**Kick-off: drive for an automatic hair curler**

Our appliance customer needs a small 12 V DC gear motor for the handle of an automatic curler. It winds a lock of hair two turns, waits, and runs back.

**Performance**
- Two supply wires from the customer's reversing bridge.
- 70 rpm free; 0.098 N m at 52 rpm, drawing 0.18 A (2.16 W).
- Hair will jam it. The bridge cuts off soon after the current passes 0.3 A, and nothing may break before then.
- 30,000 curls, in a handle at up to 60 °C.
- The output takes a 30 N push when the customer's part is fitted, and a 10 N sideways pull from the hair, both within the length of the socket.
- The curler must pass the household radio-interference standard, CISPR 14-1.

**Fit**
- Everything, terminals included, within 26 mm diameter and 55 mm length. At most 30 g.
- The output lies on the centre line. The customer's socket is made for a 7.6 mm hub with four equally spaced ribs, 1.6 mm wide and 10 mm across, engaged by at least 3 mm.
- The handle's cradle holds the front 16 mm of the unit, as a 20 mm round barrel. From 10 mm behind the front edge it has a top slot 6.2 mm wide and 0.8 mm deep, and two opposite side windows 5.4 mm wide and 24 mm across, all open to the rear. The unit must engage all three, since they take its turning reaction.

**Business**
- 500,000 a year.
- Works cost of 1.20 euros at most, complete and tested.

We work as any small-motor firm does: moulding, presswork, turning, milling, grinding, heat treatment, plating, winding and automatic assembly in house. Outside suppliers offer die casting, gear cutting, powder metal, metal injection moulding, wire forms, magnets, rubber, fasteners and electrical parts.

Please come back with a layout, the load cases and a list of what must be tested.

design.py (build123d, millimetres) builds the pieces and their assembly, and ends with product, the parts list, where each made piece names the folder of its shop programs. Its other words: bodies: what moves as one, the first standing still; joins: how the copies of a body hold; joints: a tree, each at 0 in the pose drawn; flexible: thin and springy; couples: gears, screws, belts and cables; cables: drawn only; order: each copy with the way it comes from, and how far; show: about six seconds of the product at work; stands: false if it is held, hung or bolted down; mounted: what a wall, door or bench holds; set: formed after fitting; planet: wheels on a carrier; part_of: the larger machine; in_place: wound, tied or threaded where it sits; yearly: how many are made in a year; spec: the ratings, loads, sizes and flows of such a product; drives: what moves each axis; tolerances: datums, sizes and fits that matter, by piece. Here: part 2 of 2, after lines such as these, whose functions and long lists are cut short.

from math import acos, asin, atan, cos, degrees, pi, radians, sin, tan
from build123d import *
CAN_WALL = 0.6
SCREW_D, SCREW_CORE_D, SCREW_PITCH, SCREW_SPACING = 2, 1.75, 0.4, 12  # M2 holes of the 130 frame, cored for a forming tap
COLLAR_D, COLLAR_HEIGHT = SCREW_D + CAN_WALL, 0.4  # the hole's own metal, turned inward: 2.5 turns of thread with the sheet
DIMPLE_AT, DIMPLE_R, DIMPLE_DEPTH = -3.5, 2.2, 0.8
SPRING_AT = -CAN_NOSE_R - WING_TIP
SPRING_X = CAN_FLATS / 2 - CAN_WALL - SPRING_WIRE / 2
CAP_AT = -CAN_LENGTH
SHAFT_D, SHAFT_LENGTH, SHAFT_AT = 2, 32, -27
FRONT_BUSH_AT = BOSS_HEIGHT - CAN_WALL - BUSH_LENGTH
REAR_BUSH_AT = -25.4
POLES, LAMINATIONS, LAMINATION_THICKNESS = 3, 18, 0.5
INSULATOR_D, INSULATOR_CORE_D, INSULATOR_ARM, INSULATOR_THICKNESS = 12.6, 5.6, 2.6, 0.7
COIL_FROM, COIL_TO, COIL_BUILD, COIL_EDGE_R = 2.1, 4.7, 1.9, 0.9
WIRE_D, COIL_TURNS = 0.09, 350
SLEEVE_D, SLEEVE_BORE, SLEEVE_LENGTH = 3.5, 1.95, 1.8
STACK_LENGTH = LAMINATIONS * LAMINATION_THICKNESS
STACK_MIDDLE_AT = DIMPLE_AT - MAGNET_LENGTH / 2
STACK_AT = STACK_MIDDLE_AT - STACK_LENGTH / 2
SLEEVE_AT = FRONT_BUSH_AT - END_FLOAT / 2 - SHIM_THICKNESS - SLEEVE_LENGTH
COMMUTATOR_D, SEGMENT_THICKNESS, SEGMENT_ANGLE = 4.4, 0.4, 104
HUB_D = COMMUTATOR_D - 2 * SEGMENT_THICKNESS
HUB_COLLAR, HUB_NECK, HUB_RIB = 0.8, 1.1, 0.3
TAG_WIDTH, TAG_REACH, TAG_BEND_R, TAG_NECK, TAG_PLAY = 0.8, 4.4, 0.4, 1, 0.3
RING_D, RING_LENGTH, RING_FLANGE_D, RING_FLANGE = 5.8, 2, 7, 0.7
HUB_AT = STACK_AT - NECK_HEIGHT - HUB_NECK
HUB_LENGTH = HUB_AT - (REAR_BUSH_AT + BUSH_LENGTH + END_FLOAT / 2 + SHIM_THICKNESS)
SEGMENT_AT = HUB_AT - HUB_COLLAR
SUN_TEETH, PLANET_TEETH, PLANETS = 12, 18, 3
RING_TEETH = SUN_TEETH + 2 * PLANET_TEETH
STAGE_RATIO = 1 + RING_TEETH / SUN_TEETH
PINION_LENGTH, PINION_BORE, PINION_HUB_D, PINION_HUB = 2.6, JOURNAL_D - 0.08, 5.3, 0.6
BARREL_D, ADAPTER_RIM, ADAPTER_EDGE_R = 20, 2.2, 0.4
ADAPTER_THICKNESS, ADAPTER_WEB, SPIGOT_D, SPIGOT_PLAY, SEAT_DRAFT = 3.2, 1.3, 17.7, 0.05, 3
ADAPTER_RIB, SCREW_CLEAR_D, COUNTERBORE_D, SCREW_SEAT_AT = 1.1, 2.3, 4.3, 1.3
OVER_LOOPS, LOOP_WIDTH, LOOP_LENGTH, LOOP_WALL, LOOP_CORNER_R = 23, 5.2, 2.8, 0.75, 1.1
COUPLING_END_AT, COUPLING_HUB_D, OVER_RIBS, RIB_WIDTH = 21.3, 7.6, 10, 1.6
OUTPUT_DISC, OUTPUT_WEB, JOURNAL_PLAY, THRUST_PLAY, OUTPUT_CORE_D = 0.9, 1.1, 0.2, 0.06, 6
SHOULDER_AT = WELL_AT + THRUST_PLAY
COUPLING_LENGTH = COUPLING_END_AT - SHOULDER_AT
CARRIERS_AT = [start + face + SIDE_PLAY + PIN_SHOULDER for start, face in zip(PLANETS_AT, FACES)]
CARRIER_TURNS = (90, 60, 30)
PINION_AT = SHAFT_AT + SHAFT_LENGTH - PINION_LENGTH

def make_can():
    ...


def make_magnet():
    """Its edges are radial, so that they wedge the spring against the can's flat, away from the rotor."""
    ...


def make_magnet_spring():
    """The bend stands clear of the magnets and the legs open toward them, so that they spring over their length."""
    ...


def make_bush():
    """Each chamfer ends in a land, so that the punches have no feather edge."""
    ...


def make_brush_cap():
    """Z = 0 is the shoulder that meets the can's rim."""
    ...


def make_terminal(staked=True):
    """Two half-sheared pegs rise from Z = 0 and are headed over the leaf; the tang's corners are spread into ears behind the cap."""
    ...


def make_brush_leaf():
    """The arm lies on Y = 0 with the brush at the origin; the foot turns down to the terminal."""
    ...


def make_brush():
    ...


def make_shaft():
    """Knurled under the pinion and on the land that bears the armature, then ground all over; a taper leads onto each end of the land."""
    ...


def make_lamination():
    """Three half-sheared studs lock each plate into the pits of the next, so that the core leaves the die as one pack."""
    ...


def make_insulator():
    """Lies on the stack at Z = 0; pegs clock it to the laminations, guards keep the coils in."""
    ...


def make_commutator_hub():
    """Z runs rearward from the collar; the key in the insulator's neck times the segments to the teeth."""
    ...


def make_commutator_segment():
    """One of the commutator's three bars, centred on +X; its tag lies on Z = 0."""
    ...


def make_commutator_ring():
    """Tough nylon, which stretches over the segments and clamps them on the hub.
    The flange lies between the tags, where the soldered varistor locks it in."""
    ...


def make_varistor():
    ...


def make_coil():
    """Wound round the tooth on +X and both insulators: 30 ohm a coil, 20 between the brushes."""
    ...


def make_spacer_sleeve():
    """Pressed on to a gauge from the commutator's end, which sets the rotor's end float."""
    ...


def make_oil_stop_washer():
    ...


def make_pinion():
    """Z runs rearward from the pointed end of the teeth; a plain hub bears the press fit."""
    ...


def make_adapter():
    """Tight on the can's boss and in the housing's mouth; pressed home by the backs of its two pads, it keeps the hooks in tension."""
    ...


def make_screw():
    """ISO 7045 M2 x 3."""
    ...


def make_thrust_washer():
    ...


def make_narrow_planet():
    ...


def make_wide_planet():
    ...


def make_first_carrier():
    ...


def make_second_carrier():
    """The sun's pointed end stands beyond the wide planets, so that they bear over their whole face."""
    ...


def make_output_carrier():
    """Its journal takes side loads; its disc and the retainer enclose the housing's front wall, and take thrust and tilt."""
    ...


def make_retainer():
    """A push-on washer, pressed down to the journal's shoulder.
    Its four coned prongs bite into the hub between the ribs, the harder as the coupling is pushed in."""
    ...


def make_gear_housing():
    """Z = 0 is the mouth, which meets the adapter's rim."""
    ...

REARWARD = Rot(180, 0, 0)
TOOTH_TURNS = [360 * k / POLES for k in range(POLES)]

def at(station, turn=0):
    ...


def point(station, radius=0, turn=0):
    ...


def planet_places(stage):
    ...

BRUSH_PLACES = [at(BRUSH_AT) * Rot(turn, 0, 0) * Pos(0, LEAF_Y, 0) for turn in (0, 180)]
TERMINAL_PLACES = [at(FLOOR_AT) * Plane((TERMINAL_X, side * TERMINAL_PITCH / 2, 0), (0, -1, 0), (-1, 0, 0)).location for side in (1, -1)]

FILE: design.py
if __name__ == "__main__":
    bush, magnet, shim, screw = make_bush(), make_magnet(), make_oil_stop_washer(), make_screw()
    terminal, leaf, brush = make_terminal(), make_brush_leaf(), make_brush()
    lamination, insulator, coil, segment = make_lamination(), make_insulator(), make_coil(), make_commutator_segment()
    narrow_planet, wide_planet = make_narrow_planet(), make_wide_planet()
    assembly = Compound(children=[
        at(0) * make_can(),  # Can-1
        at(FRONT_BUSH_AT) * bush,  # Bush-1
        at(REAR_BUSH_AT) * bush,  # Bush-2
        *[at(DIMPLE_AT, turn) * magnet for turn in (0, 180)],  # Magnet
        at(SPRING_AT) * Pos(SPRING_X, 0, 0) * make_magnet_spring(),  # Magnet spring-1
        at(CAP_AT) * make_brush_cap(),  # Brush cap-1
        *[place * terminal for place in TERMINAL_PLACES],  # Terminal
        *[place * leaf for place in BRUSH_PLACES],  # Brush leaf
        *[place * brush for place in BRUSH_PLACES],  # Brush
        at(SHAFT_AT) * make_shaft(),  # Shaft-1
        *[at(STACK_AT + k * LAMINATION_THICKNESS) * lamination for k in range(LAMINATIONS)],  # Lamination
        at(STACK_AT + STACK_LENGTH) * insulator,  # Insulator-1
        at(STACK_AT) * REARWARD * insulator,  # Insulator-2
        *[at(STACK_MIDDLE_AT, turn) * coil for turn in TOOTH_TURNS],  # Coil
        at(HUB_AT) * REARWARD * make_commutator_hub(),  # Commutator hub-1
        *[at(SEGMENT_AT, turn + 180 / POLES) * REARWARD * segment for turn in TOOTH_TURNS],  # Commutator segment
        at(SEGMENT_AT - SEGMENT_THICKNESS) * REARWARD * make_commutator_ring(),  # Commutator ring-1
        at(SEGMENT_AT - SEGMENT_THICKNESS) * REARWARD * make_varistor(),  # Varistor-1
        at(SLEEVE_AT) * make_spacer_sleeve(),  # Spacer sleeve-1
        at(SLEEVE_AT + SLEEVE_LENGTH) * shim,  # Oil-stop washer-1
        at(HUB_AT - HUB_LENGTH) * REARWARD * shim,  # Oil-stop washer-2
        at(PINION_AT + PINION_LENGTH) * REARWARD * make_pinion(),  # Pinion-1
        at(0) * make_adapter(),  # Adapter-1
        *[at(SCREW_SEAT_AT, turn) * Pos(0, SCREW_SPACING / 2, 0) * screw for turn in (0, 180)],  # Screw
        at(ADAPTER_THICKNESS) * make_thrust_washer(),  # Thrust washer-1
        *[place * narrow_planet for place in planet_places(0) + planet_places(1)],  # Narrow planet
        *[place * wide_planet for place in planet_places(2)],  # Wide planet
        at(CARRIERS_AT[0], CARRIER_TURNS[0]) * make_first_carrier(),  # First carrier-1
        at(CARRIERS_AT[1], CARRIER_TURNS[1]) * make_second_carrier(),  # Second carrier-1
        at(CARRIERS_AT[2], CARRIER_TURNS[2]) * make_output_carrier(),  # Output carrier-1
        at(SHOULDER_AT, CARRIER_TURNS[2]) * make_retainer(),  # Retainer-1
        at(ADAPTER_RIM) * make_gear_housing(),  # Gear housing-1
    ])


# ---------------------------------------------------------------- product

def copies(name, count, first=1):
    return [f"{name}-{k}" for k in range(first, first + count)]


def put(names, way, travel=40):
    return {"put": [names] if isinstance(names, str) else names, "from": way, "travel": travel}


def hinge(name, on, where):
    return {"name": name, "type": "hinge", "on": on, "moves": name, "at": list(where), "axis": FRONT}


def coil_lead(tooth, side):
    """One end of a coil, from its flank to the tag beside it."""
    flank = Pos((COIL_FROM + COIL_TO) / 2, side * (INSULATOR_ARM / 2 + COIL_BUILD), 0)
    start = list((at(STACK_AT, tooth) * flank).position)
    end = point(SEGMENT_AT, TAG_REACH - TAG_WIDTH / 2, tooth + side * 180 / POLES)
    return {"d": WIRE_D, "finish": "copper", "through": [["rotor", start, REAR], ["rotor", end, REAR]]}


FRONT, REAR = [1, 0, 0], [-1, 0, 0]
GREEN, NATURAL = "#b3c795 plastic", "#dcdcc4 plastic"
VOLTS, AMPS, FREE_RPM, RATED_RPM, RATED_TORQUE, STALL_TORQUE = 12, 0.18, 70, 52, 0.098, 0.38
CURL_TURNS = 2
CURL_SECONDS = round(60 * CURL_TURNS / RATED_RPM, 1)
STACK, COILS, SEGMENTS = copies("Lamination", LAMINATIONS), copies("Coil", POLES), copies("Commutator segment", POLES)
ON_SHAFT = [*STACK, "Insulator-1", "Insulator-2", "Commutator hub-1", "Spacer sleeve-1", *copies("Oil-stop washer", 2), "Pinion-1"]
# The train from the motor outward: each body, and its copy that bears the next sun
TRAIN = [("rotor", "Pinion-1"), ("first carrier", "First carrier-1"), ("second carrier", "Second carrier-1"), ("output", "Output carrier-1")]
PLANET_SETS = [copies("Narrow planet", PLANETS), copies("Narrow planet", PLANETS, PLANETS + 1), copies("Wide planet", PLANETS)]
PLANET_BODIES = [(f"planet {stage + 1}{letter}", copy, TRAIN[stage + 1][0], place)
                 for stage, names in enumerate(PLANET_SETS) for letter, copy, place in zip("abc", names, planet_places(stage))]

product = {
    "name": "12 V planetary gear motor, 23 mm",
    "yearly": 500000,
    "part_of": "automatic hair curler",
    "stands": False,
    "mounted": ["Gear housing-1"],
    "pieces": {
        # only the rim's stakes are set after fitting; wings and dimples are pressed before the magnets go in
        "Can": {"folder": "can", "material": "steel DC01", "finish": "zinc steel", "set": True,
                "threads": [{"male": False, "d": SCREW_D, "pitch": SCREW_PITCH, "from": [0, y, 0], "to": [0, y, -CAN_WALL - COLLAR_HEIGHT]}
                            for y in (-SCREW_SPACING / 2, SCREW_SPACING / 2)]},
        "Bush": {"folder": "bush", "material": "sintered bronze", "finish": "bronze"},  # the oil-filled bearing grade Sint-A50
        "Magnet": {"bought": "ferrite arc magnet for a 130 motor stator, 12 long, Y30 (Br 0.39 T), diametrally oriented",
                   "material": "ferrite", "finish": "#35353a plastic", "grams": 2.7},
        "Magnet spring": {"folder": "magnet_spring", "material": "stainless spring steel 301", "finish": "stainless steel", "flexible": True},
        "Brush cap": {"folder": "brush_cap", "material": "PA6", "finish": NATURAL},
        "Terminal": {"folder": "terminal", "material": "brass C260", "finish": "brass", "set": True},
        "Brush leaf": {"folder": "brush_leaf", "material": "phosphor bronze", "finish": "bronze", "flexible": True},
        "Brush": {"bought": "carbon brush 1.4 x 1.8 x 2.5", "material": "graphite", "finish": "#262626 plastic", "grams": 0.02},
        "Shaft": {"folder": "shaft", "material": "stainless steel 420", "finish": "stainless steel"},
        "Lamination": {"folder": "lamination", "material": "electrical steel M400-50A", "finish": "steel"},
        "Insulator": {"folder": "insulator", "material": "PA6", "finish": "#c0281e plastic"},
        "Coil": {"bought": f"enamelled copper wire {WIRE_D}, rotor winding of {COIL_TURNS} turns, 12 V", "material": "copper", "finish": "copper", "grams": 0.64},
        "Commutator hub": {"folder": "commutator_hub", "material": "PPS-GF40", "finish": "#b9a673 plastic"},
        "Commutator segment": {"folder": "commutator_segment", "material": "copper", "finish": "copper"},  # skimmed true on the rotor
        "Commutator ring": {"folder": "commutator_ring", "material": "PA6", "finish": "#6b2f35 plastic"},
        "Varistor": {"bought": "ring varistor 8.5 x 6 x 0.6, three electrodes, 18 V", "material": "ceramic, silvered", "finish": "#55524c plastic", "grams": 0.09},
        "Spacer sleeve": {"folder": "spacer_sleeve", "material": "brass C360", "finish": "brass"},
        "Oil-stop washer": {"bought": "polyester washer 1.9 x 4 x 0.25", "material": "PET", "finish": "white plastic", "grams": 0.003},
        "Pinion": {"folder": "pinion", "material": "acetal (POM)", "finish": GREEN},
        "Adapter": {"folder": "adapter", "material": "acetal (POM)", "finish": GREEN},
        "Screw": {"bought": "ISO7045 M2x3"},  # tightened to 0.05 N m, with a locking patch on its thread
        "Thrust washer": {"folder": "thrust_washer", "material": "stainless steel 304", "finish": "stainless steel"},
        "Narrow planet": {"folder": "narrow_planet", "material": "PA6", "finish": "white plastic"},
        "Wide planet": {"folder": "wide_planet", "material": "PA6-GF30", "finish": "white plastic"},
        "First carrier": {"folder": "first_carrier", "material": "acetal (POM)", "finish": GREEN},
        "Second carrier": {"folder": "second_carrier", "material": "PBT-GF30", "finish": GREEN},  # its sun bears the jam
        "Output carrier": {"folder": "output_carrier", "material": "PBT-GF30", "finish": GREEN},
        "Retainer": {"folder": "retainer", "material": "stainless spring steel 301", "finish": "stainless steel"},
        "Gear housing": {"folder": "gear_housing", "material": "acetal (POM)", "finish": GREEN},
    },
    # The sizes that set the ring's grip on the segments
    "tolerances": {
        "Commutator ring": {"features": [{"at": [0, 0, RING_LENGTH / 2], "size": [-0.06, 0.02]}]},
        "Commutator hub": {"features": [{"at": [COMMUTATOR_D / 2, 0, HUB_COLLAR], "size": [-0.04, 0.04]},
                                        {"at": [HUB_D / 2, 0, HUB_LENGTH - HUB_COLLAR], "size": [-0.04, 0.04]}]},
    },
    "bodies": {
        "frame": ["Can-1"],
        "rotor": ["Shaft-1", *ON_SHAFT, *COILS, *SEGMENTS, "Commutator ring-1", "Varistor-1"],
        **{body: [copy] for body, copy in TRAIN[1:-1]},
        "output": ["Output carrier-1", "Retainer-1"],
        **{body: [copy] for body, copy, _, _ in PLANET_BODIES},
    },
    "joins": [
        ["Bush-1", "Can-1", "press"],
        ["Bush-2", "Brush cap-1", "press"],  # against a shoulder, and shut in by the rotor
        ["Can-1", "Brush cap-1", "stake"],
        ["Commutator ring-1", "Commutator hub-1", "press"],
        ["Adapter-1", "Gear housing-1", "snap"],  # preloaded, and centred by the spigot's crush ribs
        ["Retainer-1", "Output carrier-1", "press"],
        *[[f"Magnet-{k}", "Can-1", "magnet"] for k in (1, 2)],  # also shut in by wing, spring, dimple and post
        *[[f"Terminal-{k}", "Brush cap-1", "stake"] for k in (1, 2)],
        *[[f"Terminal-{k}", f"Brush leaf-{k}", "stake"] for k in (1, 2)],
        *[[f"Brush-{k}", f"Brush leaf-{k}", "press"] for k in (1, 2)],
        *[[copy, "Shaft-1", "press"] for copy in ON_SHAFT],
        *[[copy, "Insulator-1", "tie"] for copy in COILS],  # wound round the stack and both insulators
        *[["Varistor-1", copy, "solder"] for copy in SEGMENTS],
    ],
    "joints": [
        hinge("output", "frame", point(CARRIERS_AT[2] + OUTPUT_DISC)),
        # these two carriers have no bearing: they float, centred by their meshes
        hinge("second carrier", "frame", point(CARRIERS_AT[1])),
        hinge("first carrier", "frame", point(CARRIERS_AT[0])),
        hinge("rotor", "frame", point(0)),
        *[hinge(body, carrier, place.position) for body, _, carrier, place in PLANET_BODIES],
    ],
    "couples": [
        *[{"follows": TRAIN[stage][0], "drive": TRAIN[stage + 1][0], "ratio": STAGE_RATIO, "planet": True,
           "between": [TRAIN[stage][1], PLANET_SETS[stage][0]]} for stage in (2, 1, 0)],
        *[{"follows": body, "drive": carrier, "ratio": -RING_TEETH / PLANET_TEETH, "planet": True,
           "between": [copy, "Gear housing-1"]} for body, copy, carrier, _ in PLANET_BODIES],
    ],
    # At 0.18 A the motor gives 1.5 mN m at 6500 rpm; through 5 x 5 x 5 at 52% that is 98 mN m at 52 rpm.
    "drives": [{"joint": "output", "by": ["Can-1", "Shaft-1"], "rated": RATED_TORQUE, "peak": STALL_TORQUE, "speed": 6 * FREE_RPM, "brake": False}],
    # Supply: one rail, 12 V DC from the host's H-bridge, 0.18 A rated and 0.57 A stalled; the host's leads are soldered to the lugs.
    # Motor: Terminal-1 (+), leaf, brush, segment, three coils in delta, segment, brush, leaf, Terminal-2 (-).
    # The varistor has an electrode on each tag: it blocks at 12 V, and takes the coils' spikes above 18 V.
    # There is no brake, encoder, sensor or board: the host reverses the polarity, brakes by shorting, and cuts off a jam at 0.3 A.
    "cables": [coil_lead(tooth, side) for tooth in TOOTH_TURNS for side in (-1, 1)],  # the coils' own ends, soldered to the tags
    "order": [
        {"group": "commutator", "steps": [
            {"put": ["Commutator hub-1"]}, put(SEGMENTS, REAR), put("Commutator ring-1", REAR)]},
        {"group": "core pack", "steps": [{"put": STACK[:1]}, *[put(copy, FRONT, 2) for copy in STACK[1:]]]},  # stacked in the die, a plate a stroke
        {"group": "armature", "steps": [
            {"put": ["Shaft-1"]}, put("@core pack", FRONT),  # in one stroke, to the stop of the press
            put("Insulator-1", FRONT), put("Insulator-2", REAR),
            put("@commutator", REAR), put("Spacer sleeve-1", FRONT), {"put": COILS, "in_place": "wound"}, put("Varistor-1", REAR),
            put("Oil-stop washer-1", FRONT), put("Oil-stop washer-2", REAR)]},
        *[{"group": f"brush arm {k}", "steps": [
            {"put": [f"Terminal-{k}"]}, put(f"Brush leaf-{k}", [0, -1, 0], 10), put(f"Brush-{k}", [0, 0, way], 10)]} for k, way in ((1, -1), (2, 1))],
        {"group": "end cap", "steps": [
            {"put": ["Brush cap-1"]}, put("Bush-2", FRONT), put("@brush arm 1", FRONT), put("@brush arm 2", FRONT)]},
        {"group": "motor", "steps": [
            {"put": ["Can-1"]}, put("Bush-1", REAR), put(copies("Magnet", 2), REAR),
            put("Magnet spring-1", REAR),  # the stator is magnetised after this step, in a straight field from arc to arc
            put("@armature", REAR),
            put("@end cap", REAR),  # with two pins through its floor that hold the brushes apart
            put("Pinion-1", FRONT), put("Adapter-1", FRONT), put(copies("Screw", 2), FRONT)]},
        {"put": ["Gear housing-1"]},
        put("Output carrier-1", REAR),
        put("Retainer-1", FRONT),
        # from here on the housing stands nose down, so that the loose gears stay in; each planet goes in with its gate marks down
        put(PLANET_SETS[2], REAR),
        put("Second carrier-1", REAR),
        put(PLANET_SETS[1], REAR),
        put("First carrier-1", REAR),
        put(PLANET_SETS[0], REAR),
        put("Thrust washer-1", REAR),
        put("@motor", REAR),  # the rotor is turned slowly by its rear end while the pinion's pointed teeth find their mesh
    ],
    "show": [
        {"move": {"output": 360 * CURL_TURNS}, "seconds": CURL_SECONDS, "steady": True},
        {"move": {"output": 360 * CURL_TURNS}, "seconds": 1},
        {"move": {"output": 0}, "seconds": CURL_SECONDS, "steady": True},
    ],
    "spec": {
        "grams": 28,
        "size": [None, OVER_LOOPS, None],
        "volts": VOLTS,
        "watts": VOLTS * AMPS,
        "loads": [{"joint": "output", "newton_metres": RATED_TORQUE},
                  {"on": "Output carrier-1", "newtons": 30, "way": REAR, "at": point(COUPLING_END_AT)},
                  {"on": "Output carrier-1", "newtons": 10, "way": [0, 0, -1], "at": point(COUPLING_END_AT - COUPLING_LENGTH / 2)}],
    },
}
